We build engine-driven generators whose output is set by the direct current in a small exciter field.
We need an automatic voltage regulator that fits in the terminal box and controls that field.

1. Volume is 20,000 a year. Factory cost is to be EUR 20 or less.
2. It runs from a generator winding of 100 to 300 V AC, 50 or 60 Hz. It feeds the field with up to 5 A DC, and with 60 V DC when the winding gives 220 V.
3. It must start the generator from 5 V of residual voltage, without a battery.
4. It senses 220 or 440 V and holds the output within ±2 % from no load to full load.
5. From above, with the unit mounted, the fitter sets voltage, stability and the speed below which voltage may fall. He also selects 50 or 60 Hz, the sensing voltage, and the over-excitation trip on or off. Low speed and a trip must each show.
6. If the field stays over-driven for 15 s, cut it until the engine stops.
7. It mounts on four M4 screws at 108 x 50.5 mm. The free space, centred on them, is 135 x 95 mm and 50 mm high, including any links but not our harness. Mass is 320 g at most.
8. Our harness has push-on receptacles for 6.3 x 0.8 mm tabs (IEC 61210), which need up to 80 N on or off. It brings supply, sensing, field and a remote rheostat. The fitter must be able to link sensing to supply, and to bridge an unused rheostat. Keep 3 mm of air between neighbouring terminals with receptacles on.
9. Fault current reaches 1,000 A. Blown protection must be renewable on site with a common standard spare.
10. The air is at -40 to +60 °C, damp and oily, and moved only by the generator's draught. The engine shakes the box. Structural plastics must be rated V-0.

The designer's answer:

## What the brief comes down to

The field needs 5 A from a supply that varies threefold and starts at 5 V. The circuit must be sealed, yet six settings and a fuse stay within reach. Its heat must leave without a fan, in a space 50 mm high.

## Switching the field

One half wave of 220 V averages 220 × √2 / π = 99 V, so half-wave control covers the 60 V asked. A rectifier and a switch sit in series with the field, and a freewheel diode carries the current between pulses. The switch closes part way through the half wave, and closes earlier when the output is low.

| Choice | Taken | Rejected, and why |
|---|---|---|
| Field switch | 950 V MOSFET; its gate needs charge, not steady current | Thyristor: 20 mA of gate current from a 5 V winding needs about 270 Ω. Across unfired 300 V half waves that burns 300² / 270 / 2 = 167 W, so it needs a high-voltage switch of its own |
| Control supply | 680 nF series capacitor | 4.7 kΩ resistor of equal impedance: 300² / 4,700 = 19 W |
| Sealing | Open tray filled with resin | Box with lid: seals round six controls and a fuse, and tall parts still need bracing against vibration |
| Heat sink | Under the tray | Flat beside it: 63 mm of board plus 70 mm of sink is 133 mm, against 95 mm. Upright at the side: the window in the wall needs a slide in the mould |

At 5 V the gate can charge to at most 5 × √2 - 0.7 = 6.4 V, above a 3.5 V threshold.

The capacitor passes about 0.45 × 100 V / 4.7 kΩ = 9.6 mA at 100 V and 50 Hz, against an estimated load of 5.5 mA. Two 150 Ω resistors in series with it lose 1.8 W together at 300 V and 60 Hz. They stand on legs, 12 mm clear of the resin.

A 12 V zener drifts about 0.08 %/K, or 8 % over the 100 K ambient range. It can't serve as the reference for ±2 %, so a 3.3 V regulator feeds a small controller. A crystal times the zero crossings for the low-speed roll-off.

## Resin round the circuit, controls above it

The board is 94 x 63 mm, with its top face 20.5 mm above the feet. Polyurethane is poured to 24.5 mm, which covers the board by 4 mm. The trimmers' rotors end 3 mm above the resin and the switch's face 2 mm above it. Two lamps show low speed and a trip.

The tray is PBT-GF30, which keeps its shape at the sink's heat. PC-ABS would shrink less and keep its floor flatter, but it softens at about 110 °C, which the sink can reach in still air. Its hollow legs take the M4 screws from above. The legs raise the tub's floor 10.5 mm, which makes room for the sink.

## Getting 9 W out through the floor

Five amps always flow through one half of the diode pair at about 1 V, so it loses about 5 W. The MOSFET adds 1.8 W at 300 V, and more at lower voltages, where it conducts for longer: up to 5² × 0.3 Ω / 2 = 3.8 W when hot and on for the whole half wave. Both have fully insulated cases and lie on the sink through a window in the floor.

The sink is an angle of 3 mm aluminium, 90 mm long, with 14 free fins below, one at the corner and four in front. Its exposed surface is about 0.019 m². At an assumed 7 W/m²K, the 6.9 W gives 6.9 / (0.019 × 7) = 52 K in still air, and the worst 8.9 W gives 67 K.

The M3 threads need depth, and must be blind so that resin can't run out through them. A plate 8.5 mm thick throughout would weigh 145 g where the finned floor weighs 84 g. That would bring the unit to 352 g, over the limit. Only two bands are therefore 8.5 mm deep. The end of one also takes the M4 earth screw, whose toothed washer bites through the anodising.

A sponge gasket keeps the liquid resin in. Bosses in the tray bear on the sink and set the gap to 1.35 mm, which squeezes the 2 mm sponge by a third.

## Eight terminals in one row

The terminals are common, supply (twice), sensing, field plus and minus, and two for the rheostat. The second supply tab lets a short jumper link supply to sensing. Another jumper bridges the rheostat pair.

The pitch is 8 mm. The widest part of a flag receptacle is its 3.3 mm crimp, which leaves 4.7 mm of air when all receptacles face the same way. A 5.08 mm pitch would leave 1.8 mm. Where one receptacle is turned round, the spring rolls, 2.2 mm out from each tab's middle, face each other. That leaves 3.6 mm, where a 7.4 mm pitch would leave 3.0 mm, with nothing to spare. Flag receptacles turn the wire sideways and end at 45 mm. A straight one about 20 mm long would end near 48 mm with its wire still to bend.

## A fuse that can be changed

The 5 x 20 mm fuse sits in open clips, on a deck 1 mm above the resin. A glass cartridge of 5 A breaks only 50 A, so the fuse is a sand-filled ceramic one. It carries current for half the time at most, so its worst load is 5 × √0.5 = 3.5 A rms.

## Pieces and processes

The cost aim favours standard units wherever they exist. The fuse holder is bought, since a mould and a stamping die for it wouldn't pay at 20,000 a year.

| Piece | Material | Process | What it asks of the shape |
|---|---|---|---|
| Tray | PBT-GF30 V0 | Injection moulding | Walls near 2 mm, draft, no undercuts |
| Heat sink | 6063-T6 | Extrusion, sawing, drilling, tapping, anodising | One section; fins 1.4 mm thick |
| Gasket | Silicone sponge | Die cutting | Webs of 2.5 mm or more |
| Terminal base | PA6-GF30 V0 | Injection moulding | Pockets and slots along the pull |
| Tabs | Brass C260, tinned | Stamping, coining | One 0.8 mm strip thickness |
| Board | FR4, two layers of 70 µm copper | Etching, drilling, reflow and wave soldering | Surface-mounted parts on one side |
| Potting | Polyurethane | Vacuum pouring | Open top, pour holes in the board |

Also bought are the semiconductors, capacitors, resistors, trimmers, switch, lamps, receptacles, screws, washers and the earth lead.

## Order of assembly

1. Reflow the small parts. Press the tabs into their base, then solder it, the fuse holder and the other leaded parts.
2. Lay the gasket in the upturned tray and set the sink on it. Turn the tray upright and drive four screws from inside, then the earth screw into the sink's end.
3. Thread the power devices' leads through the board and lower it onto the tray's pegs.
4. Screw the devices down through two 7.5 mm holes in the board, and only then solder their leads, so that the joints aren't strained.
5. Program and test, because resin ends repair of the circuit.
6. Pour and cure. Fit the fuse and jumpers.

## Check against the brief

The four changes asked for below, to the trip, the fuse holder, the varistor and the fitting of the earth lead, aren't in the model that follows yet, and all four hold up its release.

| Need | Verdict |
|---|---|
| 1. Cost | Not costed; parts and work have to be priced against EUR 20 before release. Served by the bought holder, the extruded sink and having no lid |
| 2. Field | 60 V: met on paper, 99 V available at 220 V. From 100 V only 45 V is available. 5 A: to be tested, with the board's tracks the place to watch |
| 3. Start from 5 V | To be tested; at most 6.4 V at the gate, against a threshold of 3.5 V |
| 4. ±2 % | To be tested; the firmware is still to be written |
| 5. Settings | Reach met: all stand 2 mm or more above the resin. Functions to be tested |
| 6. Trip | Partly missed. Firing is to stop after 15 s, but the start-up path still lets the winding swing up to an estimated 125 V until the engine stops. The trip must also hold that path shut, on residual voltage alone; the circuit, and power for the lamp, have to be worked out |
| 7. Space and mass | Met as modelled: 121 mm long, about 85 mm wide over sink and jumper loops, 45 mm high, 291 g. Mass after the changes is still to be checked: the larger fuse, its holder and the earth lead must share the 29 g left. Mounting pattern met |
| 8. Terminals | Air met: 4.7 mm with all receptacles facing the same way, and 8 - 2 × 2.2 = 3.6 mm where one is turned round. 80 N met on paper: solder round two pins, 12.8 mm², sees 6 MPa, against about 30 MPa for tin solder in brief shear |
| 9. Fault and fuse | Renewal met only up to 250 V, the rating of common 5 x 20 fuses. The fuse class breaks 1,500 A; its data sheet must confirm that at 300 V. A glass spare fits too and could burst, so the holder must change to a covered one for 10 x 38 mm gG fuses, which break far over 1,000 A at 500 V; the board's layout has to make room |
| 10. Environment | V-0 met for tray, terminal base and fuse holder. Heat in still air: the tray keeps its shape, 127 °C at the worst against about 200 °C, but with little to spare over years, for which such PBT is rated at about 130 to 140 °C. Common electrolytic and X2 capacitors stand about 105 °C. The temperatures in the resin must be worked out, and the sink given more surface or the parts a higher rating where a rating is exceeded; then resin and parts are to be tested. Heat in the draught, cold at -40 °C, damp, oil and vibration to be tested |

Heat is the main risk. In still air at 60 °C the sink would reach about 110 °C with a 300 V supply, around where PC-ABS softens, and 127 °C at the worst. The tray is therefore PBT-GF30 V0, which keeps its shape under load up to about 200 °C but may warp off the gasket; the seal and the heat in the resin have to be tested.

Other trade-offs:
- Only the fuse and jumpers can be replaced.
- The leg wells take 8 mm washers, not the common 9 mm ones.
- The earth lead, from the sink's screw to the generator's frame, comes in the box, and the fitter must screw it on before he mounts the unit. If he leaves it off, the sink relies on the devices' insulated cases and the resin under their leads. That hazard is still open: the lead must be screwed on in the factory instead.
- Surges are clamped at an estimated 925 V, close to the MOSFET's 950 V. If that fails short, no trip can cut the field, so the varistor must clamp lower, yet outlast the winding's overvoltage in the 15 s before a trip; both margins have to be worked out.

design.py (build123d, millimetres) builds the pieces and their assembly, and ends with product, the parts list, where each made piece names the folder of its shop programs. Its other words: bodies: what moves as one, the first standing still; joins: how the copies of a body hold; joints: a tree, each at 0 in the pose drawn; holds_by: the pair that keeps a setting, or hand, or load; flexible: thin and springy; stops: copies that meet at the end of a range; order: each copy with the way it comes from, and how far; show: about six seconds of the product at work; part_of: the larger machine; in_place: wound, tied or threaded where it sits; yearly: how many are made in a year; spec: the ratings, loads, sizes and flows of such a product; tools: tool points with their payload; harnesses: wires and cables with their ends, holds and runs, cut to length.

FILE: design.py
"""Potted automatic voltage regulator for a brushless generator: 100 to 300 V in, 5 A to the exciter field."""

from functools import cache
from math import cos, radians, sin

from build123d import *


LINE_VOLTS, FIELD_AMPS = 300, 5

# Tray
LENGTH, WIDTH, HEIGHT, CORNER_R = 121, 81, 26.5, 4
WALL, DRAFT, RIB_DRAFT = 2, 1, 0.5
ROOM_L, ROOM_W, TUB_Z = 96, 65, 10.5
RIM_Z, FLOOR_Z, RESIN_Z = HEIGHT - WALL, TUB_Z + WALL, 24.5
LEG_PITCH, LEG, LEG_CHAMFER, LEG_R, WELL_D = (108, 50.5), (13, 13.4), 3, 3, 8.7
FOOT_T, FOOT_HOLE = 2.5, 4.5  # ISO 273 clearance for the generator's M4 screws, on ISO 7092 washers 8 across
CHEEK_T, CHEEK_OUT = 1.8, 2.2  # ribs that flank the ends of the heat sink, clear of it
CHEEK_BACK, ROOT_R = -5, WALL / 2  # where they end, clear of the earth screw, and the blend under the rim
POST_PITCH, POST_D, PEG_D = (80, 56), 3.8, 2  # locate the board
LEDGE_PITCH, LEDGE_T, LEDGE_OUT = 25, 1.2, 2.6  # carry the board's long edges
WINDOW, WINDOW_R, WINDOW_AT = (44, 29), 1.5, (-8, -9)  # the power devices reach the sink through the floor
GASKET, GASKET_R, GASKET_T, GASKET_SEAT, GASKET_HOLE = (73, 37), 3, 2, 1.35, 8  # keeps the liquid resin in

# Heat sink: an angle that hugs the tub's front wall and floor
SINK_L, SINK_T, SINK_Y = 90, 3, -34.8
FIN_PITCH, FIN_T, FIN_H, CORNER_FIN_H = 3.5, 1.4, 2.8, 3
FRONT_FINS, FRONT_FIN_Z = 4, 10.7
LOWER_FINS, LOWER_FIN_Y = 20, -35
SINK_BACK = LOWER_FIN_Y + (LOWER_FINS - 1) * FIN_PITCH + FIN_T / 2
BANDS_Y, BAND_H = [LOWER_FIN_Y + k * FIN_PITCH for k in (6, 10)], 8.5  # each merges three fins and takes the screws
SCREW_D, SCREW_L, THREAD_L, CORE_D, CORE_L = 3, 8, 5.8, 2.5, 6.7  # M3, blind so that no hole passes the gasket by
DEVICE_X, SCREW_HOLE = (-7.5, 7.5), 3.4
TRAY_SCREW_X = [WINDOW_AT[0] + side * 30 for side in (-1, 1)]  # clear of the live leads under the board
DEVICE_SCREWS, TRAY_SCREWS = [(x, BANDS_Y[0]) for x in DEVICE_X], [(x, y) for y in BANDS_Y for x in TRAY_SCREW_X]
FLANGE_T, LEAD_OUT = 2.7, 1.5  # TO-220FP, and how far its leads stand above the board
TRAY_WASHER, DEVICE_WASHER = (7, 0.5), (6, 0.4)  # DIN 137; form A clears the package's shoulder
EARTH_D, EARTH_L, EARTH_DOWN, EARTH_THREAD_L, EARTH_CORE_D, EARTH_CORE_L = 4, 8, 4.5, 9, 3.3, 11  # M4, in the end of the rear band
EARTH_WASHER = (8, 0.5, 4.3)  # toothed, to bite through the anodising

# Board; the heights of its parts count from its top face
BOARD_L, BOARD_W, BOARD_T, BOARD_TOP = 94, 63, 1.6, 20.5
BOARD_Z = BOARD_TOP - BOARD_T
PEG_HOLE, POUR_D, POUR_HOLES = 2.5, 5, [(-27.3, 26), (41, 19)]
ACCESS_D = 7.5  # passes a power device's washer, screw and key
GRID, LEAD_L = 2.54, 3
DIVIDERS = {-19.5: ("R7", "R6"), -15: ("R11", "R10"), 0: ("R5", "R4", "R3")}  # chains by their x, from the low end
DIVIDER_Y, DIVIDER_PITCH = -2.6, 4.8

# Terminals C, B, B, A, F+, F-, VR, VR
TABS, TAB_PITCH, TAB_X, TAB_Y = 8, 8, 7, 25.8
TAB_W, TAB_T, TAB_FREE, DETENT_D, DETENT_DOWN = 6.35, 0.8, 8, 1.7, 4.5  # IEC 61210 tab 6.3 x 0.8
BEVEL, BEVEL_L = 0.18, 1  # its lead-in of 10 degrees on both faces
TAB_SHOULDER, TAB_PIN, TAB_PIN_Y, TAB_R = 7.8, 1.2, 2.5, 0.3
BARB, BARB_UP = 0.2, (0.5, 0.75, 1.7)  # how far it stands out; its root, crest and run-out above the shoulder
BASE_L, BASE_W, BASE_H, BASE_ROOF = 60.2, 10.6, 7, 1.8
POCKET_W, HOLLOW_W, POCKET_L, POCKET_R = 2.3, 2.7, TAB_SHOULDER + 0.7, 0.5
TAB_TIP, FUNNEL = BASE_H + TAB_FREE, 0.4  # the funnel leads each tab into its slot
GROOVE, GROOVE_PITCH, GROOVE_DEEP = (1.6, 8), 3, 0.8  # lengthen the creepage path
FLAG_W, FLAG_T, ROLL_D, ROLL_H = 7.6, 0.4, 3, 7.6
WIRE_X, WIRE_Z, WIRE_D, CRIMP_L, BARRELS_L, JUMPER_L = -0.7, 15.6, 2.3, 4.8, 12, 36
JUMPED = (2, 3, 6, 7)

# Open board-mounted holder, sold as a unit, for an IEC 60127 fuse 5 x 20
FUSE_X, FUSE_Y, FUSE_H = -35.2, 15.5, 11.1
FUSE_L, CAP_D, CAP_L, CAP_T = 20, 5.2, 5, 0.2
CRADLE, CRADLE_H, CRADLE_WALL = (7, 24.8), RESIN_Z + 1 - BOARD_TOP, 1.2
SADDLE_L = 9.6
CLIP_T, CLIP_R, CLIP_W, CLIP_Y, CLIP_PRELOAD = 0.4, 0.8, 5.6, 8.1, 0.2
WRAP, FLARE, LAND, LIP = 18, 35, 0.5, 1.3
STOP_W, STOP_H, CLIP_FOOT_W, CLIP_PIN_W, CLIP_PIN_R, PIN_SLOT = 2.4, 6.4, 3.8, 1.6, 1.2, 2
CLIP_FOOT_Y, CLIP_PIN_SPAN = CLIP_Y - (CLIP_W - CLIP_FOOT_W) / 2, CLIP_FOOT_W + 2 * (CLIP_PIN_R + CLIP_T)

# Bought parts that rise above the resin's level
FILTER_CAP = (30, 10.5, 20)
SMALL_CAP, MIDDLE_CAP, LARGE_CAP = (7.2, 2.5, 6.5), (7.2, 4.5, 9.5), (7.2, 7.2, 13)
TALL_CAN, SHORT_CAN, CAN_R, JACKET_T = (6, 12), (5, 6), 0.7, 0.2
CHOKE, CRYSTAL = (6.3, 6.3, 4.5), (11, 4.6, 4.2)
RESISTOR_L, RESISTOR_D, RESISTOR_CAP_D, RESISTOR_CAP_L, RESISTOR_H, RESISTOR_PITCH = 18.4, 5.9, 6.2, 4.5, 19.5, 15
SLEEVE, SLEEVE_H, SLEEVE_T = (5.8, 2.4), 14, 0.4
TRIMMER_W, TRIMMER_H, TRIMMER_TOP, ROTOR_D, ROTOR_H, SWING = 6, 4.8, 7, 3.8, 1.5, 120
SWITCH, KNOB, THROW = (9.6, 9.9, 6), (1.4, 1.6), 2
LAMP_Z = 2.4

# Surface-mounted parts under the resin: each package's room and its places (x, y, angle)
CHIPS = {
    "R0603": ((2.5, 1, 0.7), {"R8": (-14.3, -17), "R9": (-14.3, -19), "R12": (-22, -9.5), "R13": (-22, -11.5), "R14": (26, -1.9, 180),
                              "R15": (13.2, 1, 180), "R16": (24, -9.5, 90), "R17": (25.2, -4.3, -90), "R18": (21.2, -9, 180),
                              "R19": (20.5, -21.5), "R20": (0.5, -26), "R21": (10, -26), "R22": (36, 13), "R23": (36, 11),
                              "R24": (22.5, 3, -90), "R25": (7.5, -0.8, 180)}),
    "C0603": ((2.5, 1, 1), {"C15": (-37.5, -15.3), "C16": (-38.5, -21.7), "C17": (14, -1.8, -90), "C18": (13.6, -15.6, -90),
                            "C19": (23.2, -15.8, 90), "C20": (10.6, -19.2, 180), "C21": (17.9, -23.2, -90)}),
    "R1206": ((4.1, 1.8, 1), {name: (x, DIVIDER_Y + k * DIVIDER_PITCH, -90) for x, names in DIVIDERS.items() for k, name in enumerate(names)}),
    "SMA": ((6.5, 3, 2.5), {"D3": (-36.6, -10.1, 180), "D4": (-43.4, -16, -90)}),
    "SOD123": ((4.2, 1.9, 2.5), {"D2": (24.8, 6.4), "D5": (8.4, -3.2, 180), "D6": (26.8, 2, -90), "D7": (-15, -8.5, 90), "D10": (17.6, -0.2, 180)}),
    "V3225": ((10, 6.4, 3.4), {"VDR1": (-26, 2.5, -90)}),
    "SOT23": ((3.4, 3, 1.3), {"Q2": (22.2, -0.95, 180), "Q3": (21.6, -5.5, 180), "Q4": (19, 3.4, 180)}),
    "SOT25": ((3.6, 3, 1.9), {"U2": (-38.3, -18.5)}),
    "TSSOP20": ((7.2, 6.8, 2), {"U1": (18.3, -16.3)}),
}

# Leads from pin 1 on, about each part's origin, and their drill
TAB_LEADS = [(0, TAB_PIN_Y), (0, -TAB_PIN_Y)], 1.7
FUSE_LEADS = [(0, end * (CLIP_FOOT_Y + side * CLIP_PIN_SPAN / 2)) for side in (1, -1) for end in (1, -1)], 1.9
FILTER_LEADS = [(-13.75, 0), (13.75, 0)], 1
FILM_LEADS = [(-2.5, 0), (2.5, 0)], 0.8
CLOSE_LEADS = [(-GRID / 2, 0), (GRID / 2, 0)], 0.8
RESISTOR_LEADS = [(0, RESISTOR_PITCH / 2), (0, -RESISTOR_PITCH / 2)], 1.3
TRIMMER_LEADS = [(-GRID, 0), (0, GRID), (GRID, 0)], 0.8
SWITCH_LEADS = [(side * k * GRID, -side * 1.5 * GRID) for side in (1, -1) for k in (-1, 0, 1)], 0.8
DEVICE_LEADS = [(GRID, 15), (0, 18.8), (-GRID, 15)], 1.3


def on_board(x, y, angle=0):
    return Pos(x, y, BOARD_TOP) * Rot(Z=angle)


def on_sink(holes, lift=0):
    return [Pos(x, y, TUB_Z + lift) for x, y in holes]


BASE_AT, CRADLE_AT = on_board(TAB_X, TAB_Y), on_board(FUSE_X, FUSE_Y)
TABS_AT = [BASE_AT * place for place in GridLocations(TAB_PITCH, 0, TABS, 1)]
FLAGS_AT = [TABS_AT[k] * Pos(Z=BASE_H + 0.2) for k in JUMPED]
CLIPS_AT = [CRADLE_AT * Pos(Z=CRADLE_H) * Rot(Z=angle) for angle in (0, 180)]
FUSE_AT = CRADLE_AT * Pos(Z=FUSE_H)
RESISTORS_AT = [on_board(-43.4, y) for y in (16.4, -2.6)]
SLEEVES_AT = [place * Pos(*lead) for place in RESISTORS_AT for lead in RESISTOR_LEADS[0]]
FILTER_CAP_AT, LARGE_CAP_AT = on_board(-9.7, 13.9), on_board(40.7, -11.6)
SMALL_CAPS_AT = [on_board(x, -17.4, 90) for x in (-33.2, -29.8, -21.6, -18.2)] + [on_board(32.6, -8.2), on_board(41, -6.1)]
MIDDLE_CAPS_AT = [on_board(-25.5, -16.8, 90), on_board(41.1, 3.6), on_board(41.1, -1.6), on_board(33, -3.3)]
TALL_CAN_AT, SHORT_CAN_AT = on_board(-28.9, -8.1), on_board(41.4, 10)
CHOKE_AT, CRYSTAL_AT, SWITCH_AT = on_board(33.7, 5), on_board(11.5, -22.4), on_board(29, -25.5)
TRIMMERS_AT = [on_board(-20.8 + k * 12.9, -27.1) for k in (-1, 0, 1)]
ROTORS_AT = [place * Pos(Z=TRIMMER_TOP - ROTOR_H) for place in TRIMMERS_AT]
LAMPS_AT = [on_board(x, -28) for x in (4.7, 15.2)]
SETTINGS = {"50 Hz": 1, "220 V": 1, "trip off": -1}  # 1 is on
SLIDERS_AT = [SWITCH_AT * Pos((k - 1) * GRID, on * THROW / 2, SWITCH[2] - 1) for k, on in enumerate(SETTINGS.values())]
DEVICES_AT, DEVICE_WASHERS_AT, TRAY_WASHERS_AT = on_sink(DEVICE_SCREWS), on_sink(DEVICE_SCREWS, FLANGE_T), on_sink(TRAY_SCREWS, GASKET_SEAT + WALL)
SCREWS_AT = on_sink(DEVICE_SCREWS, FLANGE_T + DEVICE_WASHER[1]) + on_sink(TRAY_SCREWS, GASKET_SEAT + WALL + TRAY_WASHER[1])
EARTH_AT = Pos(SINK_L / 2, BANDS_Y[1], TUB_Z - EARTH_DOWN) * Rot(Y=90)
UP, DOWN = (Align.CENTER, Align.CENTER, Align.MIN), (Align.CENTER, Align.CENTER, Align.MAX)

# Middle line of a clip's jaw, from the middle of its foot: (straight, turn, radius)
BEND_R, SEAT_R = CLIP_R + CLIP_T / 2, (CAP_D + CLIP_T) / 2
CLIP_FOOT = (SEAT_R + BEND_R) * cos(radians(WRAP)) - LAND * sin(radians(WRAP)) - 2 * BEND_R - CLIP_PRELOAD
CLIP_RISE = FUSE_H - CRADLE_H - CLIP_R - CLIP_T - (SEAT_R + BEND_R) * sin(radians(WRAP)) - LAND * cos(radians(WRAP))
JAW = [(CLIP_FOOT, 90, BEND_R), (CLIP_RISE, -WRAP, BEND_R), (LAND, 2 * WRAP, SEAT_R), (LAND, -WRAP - FLARE, BEND_R)]


def under_rim(outline, depth, draft):
    """An oversize plate for the rim, and what hangs from it, blended at its root."""
    with BuildPart() as hung:
        with Locations((0, 0, RIM_Z)):
            Box(LENGTH + 2 * WALL, WIDTH + 2 * WALL, WALL, align=UP)
        extrude(outline, -depth, taper=draft)
        fillet(hung.faces().filter_by(Plane.XY).sort_by(Axis.Z)[-2].inner_wires().edges(), ROOT_R)
    return hung.part


@cache
def make_tray():
    with BuildSketch(Plane.XY.offset(RIM_Z)) as rim:
        RectangleRounded(LENGTH, WIDTH, CORNER_R)
    with BuildSketch(Plane.XY.offset(RIM_Z)) as tub:
        RectangleRounded(ROOM_L + 2 * WALL, ROOM_W + 2 * WALL, 2.6)
    # Eight-sided legs, flush with the rim's ends
    with BuildSketch(Plane.XY.offset(RIM_Z)) as legs:
        with GridLocations(*LEG_PITCH, 2, 2):
            Rectangle(*LEG)
        chamfer(legs.vertices(), LEG_CHAMFER)
        fillet(legs.vertices(), LEG_R)
    with BuildPart() as tray:
        extrude(rim.sketch, WALL, taper=DRAFT)
        fillet(tray.edges().group_by(Axis.Z)[-1], 0.5)
        extrude(rim.sketch, -RIM_Z)
        add(under_rim(tub.sketch, RIM_Z - TUB_Z, DRAFT) + under_rim(legs.sketch, RIM_Z, RIB_DRAFT), mode=Mode.INTERSECT)
        # Cheeks and the tub's room
        with BuildSketch(Plane.XY.offset(RIM_Z)), Locations((0, CHEEK_BACK)), GridLocations(SINK_L + CHEEK_T + 0.6, 0, 2, 1):
            RectangleRounded(CHEEK_T, CHEEK_BACK - SINK_Y + CHEEK_OUT, 0.6, align=(Align.CENTER, Align.MAX))
        extrude(amount=TUB_Z - CHEEK_OUT - RIM_Z, taper=RIB_DRAFT)
        with BuildSketch(Plane.XY.offset(HEIGHT)):
            RectangleRounded(ROOM_L, ROOM_W, 0.8)
        extrude(amount=FLOOR_Z - HEIGHT, taper=DRAFT, mode=Mode.SUBTRACT)
        fillet(tray.edges().filter_by_position(Axis.Z, FLOOR_Z - 0.1, FLOOR_Z + 0.1), 0.5)
        # Screw wells
        with BuildSketch(Plane.XY.offset(HEIGHT)), GridLocations(*LEG_PITCH, 2, 2):
            Circle(WELL_D / 2)
        extrude(amount=FOOT_T - HEIGHT, taper=RIB_DRAFT, mode=Mode.SUBTRACT)
        with GridLocations(*LEG_PITCH, 2, 2):
            Hole(FOOT_HOLE / 2)
        # Ledges, posts and pegs for the board
        with BuildSketch(Plane.XY.offset(FLOOR_Z)):
            with GridLocations(LEDGE_PITCH, ROOM_W - LEDGE_OUT + 1, 3, 2):
                Rectangle(LEDGE_T, LEDGE_OUT + 1)
            with GridLocations(*POST_PITCH, 2, 2):
                Circle(POST_D / 2)
        extrude(amount=BOARD_Z - FLOOR_Z, taper=DRAFT)
        with Locations((0, 0, BOARD_Z)), GridLocations(*POST_PITCH, 2, 2):
            Cylinder(PEG_D / 2, BOARD_T, align=UP)
        # The floor steps up over the gasket; a boss round each screw bears on the sink
        with BuildSketch(Plane.XY.offset(FLOOR_Z)), Locations(WINDOW_AT):
            RectangleRounded(GASKET[0] + 2 * WALL, GASKET[1] + 2 * WALL, GASKET_R + WALL)
        extrude(amount=GASKET_SEAT, taper=DRAFT)
        with BuildSketch(Plane.XY.offset(TUB_Z)):
            add(gasket_outline(0.4))
        extrude(amount=GASKET_SEAT, mode=Mode.SUBTRACT)
        with BuildSketch(Plane.XY.offset(TUB_Z)):
            add(floor_openings())
        extrude(amount=GASKET_SEAT + WALL, mode=Mode.SUBTRACT)
    return tray.part


def gasket_outline(play=0):
    with BuildSketch() as outline:
        with Locations(WINDOW_AT):
            RectangleRounded(GASKET[0] + 2 * play, GASKET[1] + 2 * play, GASKET_R + play)
        with Locations(TRAY_SCREWS):
            Circle(GASKET_HOLE / 2 - play, mode=Mode.SUBTRACT)
    return outline.sketch


def floor_openings():
    with BuildSketch() as openings:
        with Locations(WINDOW_AT):
            RectangleRounded(*WINDOW, WINDOW_R)
        with Locations(TRAY_SCREWS):
            Circle(SCREW_HOLE / 2)
    return openings.sketch


def sink_section():
    front, under, top = SINK_Y - SINK_T, TUB_Z - SINK_T, RIM_Z - 0.4
    with BuildSketch() as section:
        Polygon((front, under), (SINK_BACK, under), (SINK_BACK, TUB_Z), (SINK_Y, TUB_Z), (SINK_Y, top), (front, top), align=None)
        with Locations([(front, FRONT_FIN_Z + k * FIN_PITCH) for k in range(FRONT_FINS)]):
            Rectangle(FIN_H, FIN_T, align=(Align.MAX, Align.CENTER))
        with Locations([(LOWER_FIN_Y + k * FIN_PITCH, under) for k in range(LOWER_FINS)]):
            Rectangle(FIN_T, FIN_H, align=(Align.CENTER, Align.MAX))
        with Locations([(y, TUB_Z) for y in BANDS_Y]):
            Rectangle(2 * SCREW_D, BAND_H, align=(Align.CENTER, Align.MAX))
        with Locations((front, under)):
            Rectangle(2 * CORNER_FIN_H, FIN_T, rotation=45)
        fillet(section.vertices(), 0.4)
    return section.sketch


def make_heat_sink():
    with BuildPart() as sink:
        with BuildSketch(Plane.YZ):
            add(sink_section())
        extrude(amount=SINK_L / 2, both=True)
        with Locations(on_sink(DEVICE_SCREWS + TRAY_SCREWS)):
            CounterBoreHole(CORE_D / 2, SCREW_D / 2, THREAD_L, CORE_L)
        with Locations(EARTH_AT):
            CounterBoreHole(EARTH_CORE_D / 2, EARTH_D / 2, EARTH_THREAD_L, EARTH_CORE_L)
    return sink.part


def make_gasket():
    with BuildPart() as gasket:
        with BuildSketch():
            add(gasket_outline())
            add(floor_openings(), mode=Mode.SUBTRACT)
        extrude(amount=GASKET_T)
    return gasket.part


def board_blank():
    with BuildPart() as blank:
        with BuildSketch():
            Rectangle(BOARD_L, BOARD_W)
            with GridLocations(*POST_PITCH, 2, 2):
                Circle(PEG_HOLE / 2, mode=Mode.SUBTRACT)
            with Locations(POUR_HOLES):
                Circle(POUR_D / 2, mode=Mode.SUBTRACT)
            with Locations(DEVICE_SCREWS):
                Circle(ACCESS_D / 2, mode=Mode.SUBTRACT)
        extrude(amount=BOARD_T)
    return blank.part


def make_board():
    with BuildPart() as board:
        add(board_blank())
        with BuildSketch():
            for _, places, (points, drill) in SOLDERED.values():
                with Locations([tuple((place * Pos(*p)).position)[:2] for place in places for p in points]):
                    Circle(drill / 2)
        extrude(amount=BOARD_T, mode=Mode.SUBTRACT)
    return board.part


@cache
def make_terminal_base():
    with BuildPart() as base:
        with BuildSketch():
            RectangleRounded(BASE_L, BASE_W, 0.6)
        extrude(amount=BASE_H, taper=RIB_DRAFT)
        fillet(base.edges().group_by(Axis.Z)[-1], 0.4)
        with BuildSketch(Plane.XY.offset(BASE_H)), GridLocations(TAB_PITCH, 0, TABS - 1, 1), GridLocations(GROOVE_PITCH, 0, 2, 1):
            RectangleRounded(*GROOVE, 0.4)
        extrude(amount=-GROOVE_DEEP, taper=DRAFT, mode=Mode.SUBTRACT)
        # A pocket for each tab's shoulder and a core between neighbours
        with BuildSketch():
            for count, width in ((TABS, POCKET_W), (TABS - 1, HOLLOW_W)):
                with GridLocations(TAB_PITCH, 0, count, 1):
                    RectangleRounded(width, POCKET_L, POCKET_R + 0.2)
        extrude(amount=BASE_H - BASE_ROOF, taper=DRAFT, mode=Mode.SUBTRACT)
        fillet(base.edges(Select.LAST).group_by(Axis.Z)[-1], POCKET_R)
        with GridLocations(TAB_PITCH, 0, TABS, 1):
            Box(TAB_T, TAB_W, BASE_H, align=UP, mode=Mode.SUBTRACT)  # the tab's barbs bite into the slot's ends
        with BuildSketch(Plane.XY.offset(BASE_H - BASE_ROOF - 0.1)), GridLocations(TAB_PITCH, 0, TABS, 1):
            Rectangle(TAB_T + 2 * FUNNEL, TAB_W)
        extrude(amount=FUNNEL, taper=45, mode=Mode.SUBTRACT)
    return base.part


def tab_outline():
    # Corners (across, up)
    pin, shoulder, tip = TAB_PIN_Y, BASE_H - BASE_ROOF, TAB_TIP
    barb = [(TAB_W / 2 + out, shoulder + up) for out, up in zip((0, BARB, 0), BARB_UP)]
    half = [(pin - TAB_PIN / 2, 0), (pin - TAB_PIN / 2, -LEAD_L), (pin + TAB_PIN / 2, -LEAD_L), (pin + TAB_PIN / 2, 0),
            (TAB_SHOULDER / 2, 0), (TAB_SHOULDER / 2, shoulder), (TAB_W / 2, shoulder), *barb, (TAB_W / 2, tip - 1), (TAB_W / 2 - 1, tip)]
    return half + [(-u, v) for u, v in reversed(half)]


@cache
def make_tab():
    with BuildPart() as tab:
        with BuildSketch(Plane.YZ) as blank:
            Polygon(*tab_outline(), align=None)
            fillet(blank.vertices(), TAB_R)
            with Locations((0, TAB_TIP - DETENT_DOWN)):
                Circle(DETENT_D / 2, mode=Mode.SUBTRACT)
        extrude(amount=TAB_T / 2, both=True)
        with BuildSketch(Plane.XZ):
            Polygon((TAB_T / 2, TAB_TIP - BEVEL_L), (TAB_T / 2, TAB_TIP), (TAB_T / 2 - BEVEL, TAB_TIP), align=None)
            mirror(about=Plane.YZ)
        extrude(amount=TAB_W, both=True, mode=Mode.SUBTRACT)
    return tab.part


def bent_strip(start, heading, bends, last):
    """Section of the clip's strip along a middle line of (straight, turn, radius) and a last straight."""
    with BuildSketch() as section:
        with BuildLine():
            for straight, turn, radius in bends:
                line = PolarLine(start, straight, heading)
                start, heading = JernArc(line @ 1, line % 1, radius, turn) @ 1, heading + turn
            PolarLine(start, last, heading)
        trace(line_width=CLIP_T)
    return section.sketch


@cache
def make_fuse_clip():
    pin_r = CLIP_PIN_R + CLIP_T / 2
    with BuildPart() as clip:
        with BuildSketch(Plane.XZ.offset(-CLIP_Y)):
            add(bent_strip((0, CLIP_T / 2), 0, JAW, LIP))
        extrude(amount=CLIP_W / 2, both=True)
        mirror(about=Plane.YZ)
        # The foot is shorter than the jaws and has a solder pin at each end
        with Locations((0, CLIP_FOOT_Y + (CLIP_FOOT_W + CLIP_W) / 2)):
            Box(CRADLE[0], CLIP_W, CLIP_R + CLIP_T + LAND, align=UP, mode=Mode.SUBTRACT)
        with BuildSketch(Plane.YZ):
            for heading, turn in ((180, 90), (0, -90)):
                add(bent_strip((CLIP_FOOT_Y, CLIP_T / 2), heading, [(CLIP_PIN_SPAN / 2 - pin_r, turn, pin_r)], CRADLE_H + LEAD_L - CLIP_PIN_R))
        extrude(amount=CLIP_PIN_W / 2, both=True)
    return clip.part


@cache
def make_fuse_cradle():
    """A bridge, open at both ends: the resin runs through it, and its deck holds the clips above the resin's level."""
    with BuildPart() as cradle:
        with BuildSketch(Plane.XY.offset(CRADLE_H)):
            RectangleRounded(*CRADLE, 0.5)
        extrude(amount=-CRADLE_H, taper=DRAFT)
        with BuildSketch():
            Rectangle(CRADLE[0] - 2 * CRADLE_WALL, 2 * CRADLE[1])
        extrude(amount=CRADLE_H - CRADLE_WALL, taper=DRAFT, mode=Mode.SUBTRACT)
        with GridLocations(0, 2 * CLIP_FOOT_Y, 1, 2), GridLocations(0, CLIP_PIN_SPAN - CLIP_PIN_R, 1, 2):
            Box(PIN_SLOT, PIN_SLOT, CRADLE_WALL, align=UP, mode=Mode.SUBTRACT)
        # End stops for the fuse
        with BuildSketch(Plane.XY.offset(CRADLE_H)), GridLocations(0, CRADLE[1] - CRADLE_WALL, 1, 2):
            Rectangle(STOP_W, CRADLE_WALL)
        extrude(amount=STOP_H, taper=RIB_DRAFT)
        # A saddle of two ribs stops it in the jaws' seats
        with BuildSketch(Plane.XY.offset(CRADLE_H)), GridLocations(PIN_SLOT + CRADLE_WALL, 0, 2, 1):
            Rectangle(CRADLE_WALL, SADDLE_L)
        extrude(amount=FUSE_H - CRADLE_H - CAP_D / 2 + CAP_T, taper=RIB_DRAFT)
    return cradle.part


def make_fuse():
    with BuildPart() as fuse:
        Cylinder(CAP_D / 2 - CAP_T, FUSE_L - 2 * CAP_T, rotation=(90, 0, 0))
    return fuse.part


def make_fuse_cap():
    with BuildPart() as cap:
        with Locations((0, (FUSE_L - CAP_L) / 2)):
            Cylinder(CAP_D / 2, CAP_L, rotation=(90, 0, 0))
        add(make_fuse(), mode=Mode.SUBTRACT)
    return cap.part


def make_flag_receptacle():
    back, edge = TAB_T / 2 + FLAG_T, FLAG_W / 2
    roll_x, barrel_r = -TAB_T / 2 - 0.3, WIRE_D / 2 + 0.1 + FLAG_T
    with BuildPart() as flag:
        # Two rolls, whose edges press the tab against the back
        with BuildSketch():
            with Locations((roll_x, edge - ROLL_D / 2)):
                Circle(ROLL_D / 2)
                Circle(ROLL_D / 2 - FLAG_T, mode=Mode.SUBTRACT)
                Rectangle(ROLL_D, ROLL_D, align=(Align.MIN, Align.CENTER), mode=Mode.SUBTRACT)
            with Locations((roll_x, edge - ROLL_D)):
                Rectangle(0.34, FLAG_T, align=Align.MIN)
            mirror(about=Plane.XZ)
        extrude(amount=ROLL_H)
        # Back, with side flanges that taper up to the barrels
        for y in (-edge, edge - FLAG_T):
            with BuildSketch(Plane.XZ.offset(y)):
                Polygon((roll_x, 0), (back, 0), (back, WIRE_Z - 1), (TAB_T / 2, WIRE_Z - 1), (roll_x, ROLL_H + 2), align=None)
            extrude(amount=FLAG_T)
        with Locations((back - FLAG_T / 2, 0)):
            Box(FLAG_T, FLAG_W, WIRE_Z - 0.8, align=UP)
        with Locations((back, -edge, WIRE_Z - 1.2)):
            Box(0.25, BARRELS_L, 1.4, align=(Align.MAX, Align.MIN, Align.MIN))
        # Crimps on the strands and on the insulation
        with BuildSketch(Plane.XZ.offset(edge)), Locations((WIRE_X, WIRE_Z)):
            RectangleRounded(2.8, 2.4, 1)
            Circle(0.65, mode=Mode.SUBTRACT)
        extrude(amount=-CRIMP_L)
        with BuildSketch(Plane.XZ.offset(edge - BARRELS_L)), Locations((WIRE_X, WIRE_Z)):
            Circle(barrel_r)
            Circle(barrel_r - FLAG_T, mode=Mode.SUBTRACT)
        extrude(amount=3)
    return flag.part


def wire_leads(leads, stand_off=0):
    points, drill = leads
    with BuildPart() as wires, Locations(points):
        Cylinder(drill / 2 - 0.15, LEAD_L, align=DOWN)
        if stand_off:
            Box(drill + 0.4, drill - 0.2, stand_off, align=UP)  # shoulders that stand on the board
    return wires.part


def boxed(size, leads, radius):
    with BuildPart() as part:
        Box(*size, align=UP)
        fillet(part.edges().filter_by_position(Axis.Z, 1, size[2]), radius)
        add(wire_leads(leads))
    return part.part


def canned(d, height):
    with BuildPart() as can:
        Cylinder(d / 2, height, align=UP)
        fillet(can.edges().sort_by(Axis.Z)[-1], CAN_R)
        add(wire_leads(CLOSE_LEADS))
    return can.part


def make_filter_capacitor():
    return boxed(FILTER_CAP, FILTER_LEADS, 0.7)


def make_small_capacitor():
    return boxed(SMALL_CAP, FILM_LEADS, 0.2)


def make_middle_capacitor():
    return boxed(MIDDLE_CAP, FILM_LEADS, 0.2)


def make_large_capacitor():
    return boxed(LARGE_CAP, FILM_LEADS, 0.2)


def make_choke():
    return boxed(CHOKE, FILM_LEADS, 0.8)


def make_crystal():
    return boxed(CRYSTAL, FILM_LEADS, 1.4)


def make_tall_electrolytic():
    return canned(*TALL_CAN)


def make_electrolytic_jacket():
    with BuildPart() as jacket:
        Cylinder(TALL_CAN[0] / 2 + JACKET_T, TALL_CAN[1] + JACKET_T, align=UP)
        fillet(jacket.edges().sort_by(Axis.Z)[-1], CAN_R + JACKET_T)
        add(make_tall_electrolytic(), mode=Mode.SUBTRACT)
        Hole(TALL_CAN[0] / 2 - 0.9)
    return jacket.part


def make_short_electrolytic():
    return canned(*SHORT_CAN)


@cache
def make_power_resistor():
    with BuildPart() as resistor:
        with Locations((0, 0, RESISTOR_H)):
            with GridLocations(0, RESISTOR_L - RESISTOR_CAP_L, 1, 2):
                Cylinder(RESISTOR_CAP_D / 2, RESISTOR_CAP_L, rotation=(90, 0, 0))
            fillet(resistor.edges().filter_by(GeomType.CIRCLE), 1.6)
            Cylinder(RESISTOR_D / 2, RESISTOR_PITCH, rotation=(90, 0, 0))
        # Flat legs; the coat flows from each cap down to its sleeve
        for end in (1, -1):
            with BuildSketch(Plane.XY.offset(SLEEVE_H)), Locations((0, end * RESISTOR_PITCH / 2)):
                RectangleRounded(SLEEVE[0] - 0.4, SLEEVE[1] - 0.2, 1)
            with BuildSketch(Plane.XY.offset(RESISTOR_H)), Locations((0, end * (RESISTOR_L - RESISTOR_CAP_L) / 2)):
                RectangleRounded(RESISTOR_CAP_D - 0.1, RESISTOR_CAP_L - 0.1, 1.6)
            loft()
        with BuildSketch(), Locations(RESISTOR_LEADS[0]):
            SlotOverall(SLEEVE[0] - 2 * SLEEVE_T, SLEEVE[1] - 2 * SLEEVE_T)
        extrude(amount=SLEEVE_H)
        add(wire_leads(RESISTOR_LEADS))
    return resistor.part


def make_sleeve():
    with BuildPart() as sleeve:
        with BuildSketch():
            SlotOverall(*SLEEVE)
            SlotOverall(SLEEVE[0] - 2 * SLEEVE_T, SLEEVE[1] - 2 * SLEEVE_T, mode=Mode.SUBTRACT)
        extrude(amount=SLEEVE_H)
    return sleeve.part


@cache
def make_trimmer():
    with BuildPart() as trimmer:
        with BuildSketch(Plane.XY.offset(TRIMMER_TOP)):
            Circle(TRIMMER_W / 2 + 0.4)
            with Locations((0, 0.3)):
                Rectangle(2 * TRIMMER_W, TRIMMER_W, mode=Mode.INTERSECT)
                RectangleRounded(TRIMMER_W, TRIMMER_W, 0.3)
        extrude(amount=-TRIMMER_H)
        with Locations((0, -1, TRIMMER_TOP - 1)):
            Box(TRIMMER_W, TRIMMER_W, TRIMMER_H - 1, align=DOWN)
        with Locations((0, 0, TRIMMER_TOP)):
            Cylinder(ROTOR_D / 2 + 0.05, ROTOR_H, align=DOWN, mode=Mode.SUBTRACT)
            with PolarLocations(2.5, 9, 90 - SWING, 2 * SWING, endpoint=True):
                Box(0.6, 0.35, 0.25, align=DOWN, mode=Mode.SUBTRACT)
        add(wire_leads(TRIMMER_LEADS, TRIMMER_TOP - TRIMMER_H))
    return trimmer.part


def make_trimmer_rotor():
    with BuildPart() as rotor:
        Cylinder(ROTOR_D / 2, ROTOR_H, align=UP)
        with BuildSketch(Plane.XY.offset(ROTOR_H)):
            Rectangle(2.9, 0.7)
            Rectangle(0.7, 2.9)
        extrude(amount=-0.9, mode=Mode.SUBTRACT)
    return rotor.part


def make_dip_switch():
    with BuildPart() as switch:
        add(boxed(SWITCH, SWITCH_LEADS, 0.2))
        with Locations((0, 0, SWITCH[2] - 1)), GridLocations(GRID, 0, 3, 1):
            Box(KNOB[0] + 0.1, KNOB[1] + THROW, 1, align=UP, mode=Mode.SUBTRACT)
            Box(KNOB[0] + 0.1, KNOB[1] + 3 * THROW + 0.2, 0.7, align=UP, mode=Mode.SUBTRACT)
    return switch.part


def make_switch_slider():
    with BuildPart() as slider:
        Box(*KNOB, 2.3, align=UP)
        fillet(slider.edges().group_by(Axis.Z)[-1], 0.3)
        Box(KNOB[0], KNOB[1] + 2 * THROW, 0.65, align=UP)
    return slider.part


def make_led():
    with BuildPart() as led:
        with Locations((0, 0, LAMP_Z)):
            Cylinder(1.5, 5.2, align=UP)
            fillet(led.edges().sort_by(Axis.Z)[-1], 1.4)
            Cylinder(1.9, 1, align=UP)
        add(wire_leads(CLOSE_LEADS, LAMP_Z))
    return led.part


def to_220():
    # Fully insulated TO-220FP lying on its back, about its hole, with the leads bent up through the board
    with BuildPart() as device:
        with Locations((0, 4.6)):
            Box(10.2, 16, FLANGE_T, align=UP)
        with Locations((0, 8)):
            Box(10.2, 9.2, 4.6, align=UP)
        Hole(1.6)
        for x, y in DEVICE_LEADS[0]:
            with Locations((x, y, FLANGE_T)):
                Box(0.8, y - 12, 0.5, align=(Align.CENTER, Align.MAX, Align.MIN))
                Box(0.8, 0.5, BOARD_TOP + LEAD_OUT - TUB_Z - FLANGE_T, align=UP)
    return device.part


def make_power_diode():
    return to_220()


def make_power_transistor():
    return to_220()


def washer(d, thickness, bore=3.2):
    with BuildPart() as ring:
        Cylinder(d / 2, thickness, align=UP)
        Hole(bore / 2)
    return ring.part


def make_spring_washer():
    return washer(*TRAY_WASHER)


def make_small_spring_washer():
    return washer(*DEVICE_WASHER)


def make_toothed_washer():
    return washer(*EARTH_WASHER)


def button_screw(d, length, head_d, head_h, key, key_deep):
    with BuildPart() as screw:
        Cylinder(head_d / 2, head_h, align=UP)
        fillet(screw.edges().sort_by(Axis.Z)[-1], head_h - 0.25)
        Cylinder(d / 2, length, align=DOWN)
        with BuildSketch(screw.faces().sort_by(Axis.Z)[-1]):
            RegularPolygon(key / 2, 6, major_radius=False)
        extrude(amount=-key_deep, mode=Mode.SUBTRACT)
    return screw.part


def make_screw():
    return button_screw(SCREW_D, SCREW_L, 5.7, 1.65, 2, 1.1)


def make_earth_screw():
    return button_screw(EARTH_D, EARTH_L, 7.6, 2.2, 2.5, 1.3)


# Soldered through the board: shape, places, leads
SOLDERED = {
    "Tab": (make_tab, TABS_AT, TAB_LEADS),
    "Fuse clip": (make_fuse_clip, CLIPS_AT, (FUSE_LEADS[0][::2], FUSE_LEADS[1])),
    "Filter capacitor": (make_filter_capacitor, [FILTER_CAP_AT], FILTER_LEADS),
    "Small capacitor": (make_small_capacitor, SMALL_CAPS_AT, FILM_LEADS),
    "Middle capacitor": (make_middle_capacitor, MIDDLE_CAPS_AT, FILM_LEADS),
    "Large capacitor": (make_large_capacitor, [LARGE_CAP_AT], FILM_LEADS),
    "Tall electrolytic": (make_tall_electrolytic, [TALL_CAN_AT], CLOSE_LEADS),
    "Short electrolytic": (make_short_electrolytic, [SHORT_CAN_AT], CLOSE_LEADS),
    "Choke": (make_choke, [CHOKE_AT], FILM_LEADS),
    "Crystal": (make_crystal, [CRYSTAL_AT], FILM_LEADS),
    "LED": (make_led, LAMPS_AT, CLOSE_LEADS),
    "Power resistor": (make_power_resistor, RESISTORS_AT, RESISTOR_LEADS),
    "Trimmer": (make_trimmer, TRIMMERS_AT, TRIMMER_LEADS),
    "DIP switch": (make_dip_switch, [SWITCH_AT], SWITCH_LEADS),
    "Power diode": (make_power_diode, DEVICES_AT[:1], DEVICE_LEADS),
    "Power transistor": (make_power_transistor, DEVICES_AT[1:], DEVICE_LEADS),
}


def make_potting():
    # Fills the tub round all that stands in it; the top is level, without menisci, and the terminal base's pockets stay empty
    buried = [(make_tray, [Pos()]), (board_blank, [Pos(Z=BOARD_Z)]), (make_terminal_base, [BASE_AT]), (make_fuse_cradle, [CRADLE_AT]),
              (make_sleeve, SLEEVES_AT), (make_electrolytic_jacket, [TALL_CAN_AT]),
              (make_spring_washer, TRAY_WASHERS_AT), (make_small_spring_washer, DEVICE_WASHERS_AT), (make_screw, SCREWS_AT)]
    with BuildPart() as resin:
        with BuildSketch(Plane.XY.offset(FLOOR_Z)):
            Rectangle(ROOM_L, ROOM_W)
        extrude(amount=RESIN_Z - FLOOR_Z)
        with BuildSketch(Plane.XY.offset(TUB_Z)):
            add(floor_openings())
        extrude(amount=WALL)
        for make, places, *_ in [*buried, *SOLDERED.values()]:
            shape = make()
            with Locations(places):
                add(shape, mode=Mode.SUBTRACT)
        for room, places in CHIPS.values():
            with Locations([on_board(*place) for place in places.values()]):
                Box(*room, align=UP, mode=Mode.SUBTRACT)
    return resin.solids().sort_by(SortBy.VOLUME)[-1]


if __name__ == "__main__":
    assembly = Compound(children=[
        Pos() * make_tray(),  # Tray-1
        Pos() * make_heat_sink(),  # Heat sink-1
        Pos(Z=TUB_Z) * make_gasket(),  # Gasket-1
        DEVICES_AT[0] * make_power_diode(),  # Power diode-1
        DEVICES_AT[1] * make_power_transistor(),  # Power transistor-1
        *(TRAY_WASHERS_AT * make_spring_washer()),  # Spring washer
        *(DEVICE_WASHERS_AT * make_small_spring_washer()),  # Small spring washer
        *(SCREWS_AT * make_screw()),  # Screw
        EARTH_AT * make_toothed_washer(),  # Toothed washer-1
        EARTH_AT * Pos(Z=EARTH_WASHER[1]) * make_earth_screw(),  # Earth screw-1
        Pos(Z=BOARD_Z) * make_board(),  # Board-1
        BASE_AT * make_terminal_base(),  # Terminal base-1
        *(TABS_AT * make_tab()),  # Tab
        *(FLAGS_AT * make_flag_receptacle()),  # Flag receptacle
        CRADLE_AT * make_fuse_cradle(),  # Fuse cradle-1
        *(CLIPS_AT * make_fuse_clip()),  # Fuse clip
        FUSE_AT * make_fuse(),  # Fuse-1
        *([FUSE_AT, FUSE_AT * Rot(Z=180)] * make_fuse_cap()),  # Fuse cap
        *(RESISTORS_AT * make_power_resistor()),  # Power resistor
        *(SLEEVES_AT * make_sleeve()),  # Sleeve
        FILTER_CAP_AT * make_filter_capacitor(),  # Filter capacitor-1
        *(SMALL_CAPS_AT * make_small_capacitor()),  # Small capacitor
        *(MIDDLE_CAPS_AT * make_middle_capacitor()),  # Middle capacitor
        LARGE_CAP_AT * make_large_capacitor(),  # Large capacitor-1
        TALL_CAN_AT * make_tall_electrolytic(),  # Tall electrolytic-1
        TALL_CAN_AT * make_electrolytic_jacket(),  # Electrolytic jacket-1
        SHORT_CAN_AT * make_short_electrolytic(),  # Short electrolytic-1
        CHOKE_AT * make_choke(),  # Choke-1
        CRYSTAL_AT * make_crystal(),  # Crystal-1
        *(LAMPS_AT * make_led()),  # LED
        *(TRIMMERS_AT * make_trimmer()),  # Trimmer
        *(ROTORS_AT * make_trimmer_rotor()),  # Trimmer rotor
        SWITCH_AT * make_dip_switch(),  # DIP switch-1
        *(SLIDERS_AT * make_switch_slider()),  # Switch slider
        Pos() * make_potting(),  # Potting-1
    ])


def copies(name, count=None):
    return [f"{name}-{k + 1}" for k in range(count or len(SOLDERED[name][1]))]


def from_above(*names):
    return {"put": list(names), "from": [0, 0, 1], "travel": 40}


def from_below(*names):
    return {**from_above(*names), "from": [0, 0, -1]}


def jumper(name, first):
    ends = {end: {"on": f"Tab-{JUMPED[k] + 1}", "drawn": f"Flag receptacle-{k + 1}", "by": "flag 6.3", "out": [0, 1, 0],
                  "at": (FLAGS_AT[k] * Pos(WIRE_X, CRIMP_L - FLAG_W / 2, WIRE_Z)).position} for k, end in enumerate("ab", first)}
    return {"name": f"{name} jumper", "ends": ends, "runs": [["a", JUMPER_L, "b"]], "wires": [[name, "a.1", "b.1", "AWG18 black silicone", 0.01]]}


ADJUSTERS = ("roll-off", "stability", "voltage")
TRIMMER, DIP_SWITCH = "sealed cermet trimmer 6 mm, 100k, single turn", "DIP switch, 3 poles, 2.54 mm, sealed base"
RESERVOIR, CARTRIDGE = "electrolytic capacitor 100 uF 25 V", "ceramic fuse 5x20, T 5 A 400 V"
HOLDER = "open fuse holder 5x20 for boards, 6.3 A 500 V, with two spring clips"
product = {
    "name": "Generator automatic voltage regulator, 5 A",
    "yearly": 20000,
    "part_of": "brushless generator",
    "pieces": {
        "Tray": {"folder": "tray", "material": "PBT-GF30 V0", "finish": "#dfddd2 plastic"},
        "Heat sink": {"folder": "heat_sink", "material": "aluminium 6063-T6", "finish": "aluminium"},
        "Gasket": {"folder": "gasket", "material": "foam", "finish": "grey rubber"},  # silicone sponge
        "Board": {"folder": "board", "material": "FR4", "finish": "green plastic"},
        "Terminal base": {"folder": "terminal_base", "material": "PA6-GF30 V0", "finish": "#2f6fa8 plastic"},
        "Tab": {"folder": "tab", "material": "brass C260", "finish": "tin"},  # hard-rolled
        "Potting": {"folder": "potting", "material": "cast polyurethane", "finish": "#14161d plastic"},
        "Fuse cradle": {"bought": HOLDER, "material": "PBT-GF30 V0", "finish": "#d8cfb8 plastic", "grams": 0.7},
        "Fuse clip": {"bought": HOLDER, "material": "phosphor bronze", "finish": "tin", "grams": 0.5, "flexible": True},
        "Fuse": {"bought": CARTRIDGE, "material": "ceramic", "finish": "white plastic", "grams": 0.7},
        "Fuse cap": {"bought": CARTRIDGE, "material": "brass", "finish": "nickel", "grams": 0.15},
        "Flag receptacle": {"bought": "flag receptacle 6.3 x 0.8, spring clip with crimp", "material": "brass", "finish": "tin", "grams": 0.9, "flexible": True},
        # Both lie on heat-conducting paste; their losses are those at the rated volts and amps
        "Power diode": {"bought": "fast rectifier diode pair MURF20100CT, 2 x 10 A 1000 V, common cathode, insulated TO-220FP, 5.1 W lost",
                        "finish": "black plastic", "grams": 2},
        "Power transistor": {"bought": "MOSFET IPA95R130PFD7, 950 V 0.13 ohm, insulated TO-220FP, 1.8 W lost", "finish": "black plastic", "grams": 2},
        "Spring washer": {"bought": "DIN137 M3"},
        "Small spring washer": {"bought": "curved spring washer 3.2 x 6 x 0.4, DIN 137 A", "material": "spring steel", "finish": "blackened steel", "grams": 0.06},
        "Screw": {"bought": "ISO7380 M3x8"},  # tightened to 0.4 N m; the resin locks the heads
        "Toothed washer": {"bought": "toothed washer 4.3 x 8 x 0.5, DIN 6797 A", "material": "spring steel", "finish": "blackened steel", "grams": 0.1},
        "Earth screw": {"bought": "ISO7380 M4x8"},  # takes the ring of the earth lead, which comes in the box
        "Power resistor": {"bought": "metal oxide resistor 150 ohm 5 W on stand-off legs", "material": "ceramic", "finish": "#5560d0 paint", "grams": 2.5},
        "Sleeve": {"bought": "glass-fibre sleeve 4 x 14, flattened by the leg", "material": "glass fibre", "finish": "#cfcbc0 plastic", "grams": 0.1},
        "Filter capacitor": {"bought": "film capacitor 680 nF 350 V AC X2, for series duty", "finish": "#26592b plastic", "grams": 8},
        "Small capacitor": {"bought": "film capacitor 100 nF 63 V", "finish": "#3572ad plastic", "grams": 0.2},
        "Middle capacitor": {"bought": "film capacitor 680 nF 63 V", "finish": "#3572ad plastic", "grams": 0.4},
        "Large capacitor": {"bought": "film capacitor 2.2 uF 63 V", "finish": "#3572ad plastic", "grams": 0.9},
        "Tall electrolytic": {"bought": RESERVOIR, "material": "aluminium", "finish": "aluminium", "grams": 0.5},
        "Electrolytic jacket": {"bought": RESERVOIR, "material": "PET", "finish": "black plastic", "grams": 0.05},
        "Short electrolytic": {"bought": "electrolytic capacitor 22 uF 16 V", "finish": "#14161d plastic", "grams": 0.3},
        "Choke": {"bought": "shielded choke 100 uH", "finish": "#14161d plastic", "grams": 0.6},
        "Crystal": {"bought": "quartz crystal 4 MHz, HC-49/S", "finish": "#14161d plastic", "grams": 0.5},
        "LED": {"bought": "red LED 3 mm on raised leads", "finish": "#a01014 plastic", "grams": 0.1},
        "Trimmer": {"bought": TRIMMER, "finish": "#2f78c4 plastic", "grams": 0.4},
        "Trimmer rotor": {"bought": TRIMMER, "finish": "#e6dc58 plastic", "grams": 0.05},
        "DIP switch": {"bought": DIP_SWITCH, "finish": "#1c48a8 plastic", "grams": 0.7},
        "Switch slider": {"bought": DIP_SWITCH, "finish": "white plastic", "grams": 0.02},
    },
    "bodies": {"frame": ["Tray-1"],
               **{name: [f"Trimmer rotor-{k}"] for k, name in enumerate(ADJUSTERS, 1)},
               **{name: [f"Switch slider-{k}"] for k, name in enumerate(SETTINGS, 1)}},
    "joins": [*[[copy, "Board-1", "solder"] for name in SOLDERED for copy in copies(name)],
              *[[tab, "Terminal base-1", "press"] for tab in copies("Tab")],
              *[[f"Flag receptacle-{k}", f"Tab-{tab + 1}", "clamp"] for k, tab in enumerate(JUMPED, 1)],
              *[[f"Fuse clip-{k}", f"Fuse cap-{k}", "clamp"] for k in (1, 2)],
              # The resin also bonds to the other parts that stand in it
              *[["Potting-1", copy, "glue"] for copy in ("Tray-1", "Heat sink-1", "Board-1", "Terminal base-1", "Fuse cradle-1", *copies("Sleeve", 4))]],
    "joints": [*[{"name": name, "type": "hinge", "on": "frame", "moves": name, "at": ROTORS_AT[k].position, "axis": [0, 0, -1],
                  "range": [-SWING, SWING], "holds_by": [f"Trimmer-{k + 1}", f"Trimmer rotor-{k + 1}"]} for k, name in enumerate(ADJUSTERS)],
               *[{"name": name, "type": "slide", "on": "frame", "moves": name, "at": SLIDERS_AT[k].position, "axis": [0, -on, 0],
                  "range": [0, THROW], "holds_by": ["DIP switch-1", f"Switch slider-{k + 1}"]} for k, (name, on) in enumerate(SETTINGS.items())]],
    # The trimmers' friction and end stops and the sliders' detents lie inside the bought units
    "stops": [{"joint": name, "at": end, "between": [f"Switch slider-{k}", "DIP switch-1"]} for k, name in enumerate(SETTINGS, 1) for end in (0, THROW)],
    "harnesses": [jumper("Sensing", 0), jumper("Rheostat", 2)],
    "order": [
        {"put": ["Tray-1"]}, from_below("Gasket-1"), from_below("Heat sink-1"),  # the upturned tray's recess locates the gasket
        from_above(*copies("Spring washer", 4)), from_above(*copies("Screw", 6)[2:]),
        {"group": "earthing", "steps": [{"put": ["Earth screw-1"]}, {**from_above("Toothed washer-1"), "from": [-1, 0, 0]}]},
        {**from_above("@earthing"), "from": [1, 0, 0]},
        {"group": "terminals", "steps": [{"put": ["Terminal base-1"]}, from_below(*copies("Tab"))]},
        {"group": "circuit", "steps": [
            {"put": ["Board-1"]},  # with its surface-mounted parts reflowed
            from_above("@terminals"), from_above("Fuse cradle-1", *copies("Fuse clip")),
            from_above("Choke-1", "Crystal-1", *copies("LED"), *copies("Small capacitor")),
            *[from_above(f"Trimmer-{k}", f"Trimmer rotor-{k}") for k in (1, 2, 3)],
            from_above("DIP switch-1", *copies("Switch slider", 3)),
            from_above(*copies("Middle capacitor"), "Large capacitor-1", "Short electrolytic-1", "Filter capacitor-1"),
            from_above("Tall electrolytic-1", "Electrolytic jacket-1"),
            from_above(*copies("Sleeve", 4)), from_above(*copies("Power resistor")),  # the sleeves are on the legs by then
            from_below("Power diode-1", "Power transistor-1")]},  # threaded in sight; they hang unsoldered by their splayed tips
        from_above("@circuit"), from_above(*copies("Small spring washer", 2)),
        from_above(*copies("Screw", 2)),  # through the board; then the power devices are soldered, and the controller programmed and tested
        {"put": ["Potting-1"], "in_place": "poured"},
        from_above("Fuse-1", *copies("Fuse cap", 2)), from_above(*copies("Flag receptacle", 4))],
    "show": [{"move": {"50 Hz": THROW}, "seconds": 0.7}, {"move": {"voltage": 90}, "seconds": 1.2}, {"move": {"stability": -70}, "seconds": 1},
             {"move": {"roll-off": SWING}, "seconds": 1.2}, {"light": True, "seconds": 1.2}, {"move": {"roll-off": 0, "50 Hz": 0}, "seconds": 1}],
    # Power input 100 to 300 V and sensing up to 520 V, at 50 or 60 Hz; the fuse alone is swapped, with a puller
    "spec": {"size": [LENGTH, None, 45], "grams": 291, "volts": LINE_VOLTS, "amps": FIELD_AMPS, "hz": 50, "ka": 1.5, "watts_lost": 10.5, "cooling": "AN", "ip": "IP00",
             "mates": [["Fuse clip-2", "holder 5x20"], ["Fuse-1", "fuse 5x20"], ["Tab-1", "tab 6.3 x 0.8"], ["Tray-1", "holes 108"]],  # 108 x 50.5
             "loads": [{"on": "Tab-5", "newtons": 80, "way": [0, 0, way]} for way in (1, -1)],  # a receptacle pulled off and pushed on
             "swap": {"pull": [0, 0, 1], "grip": "Fuse-1", "live": False, "tools": True}},
}
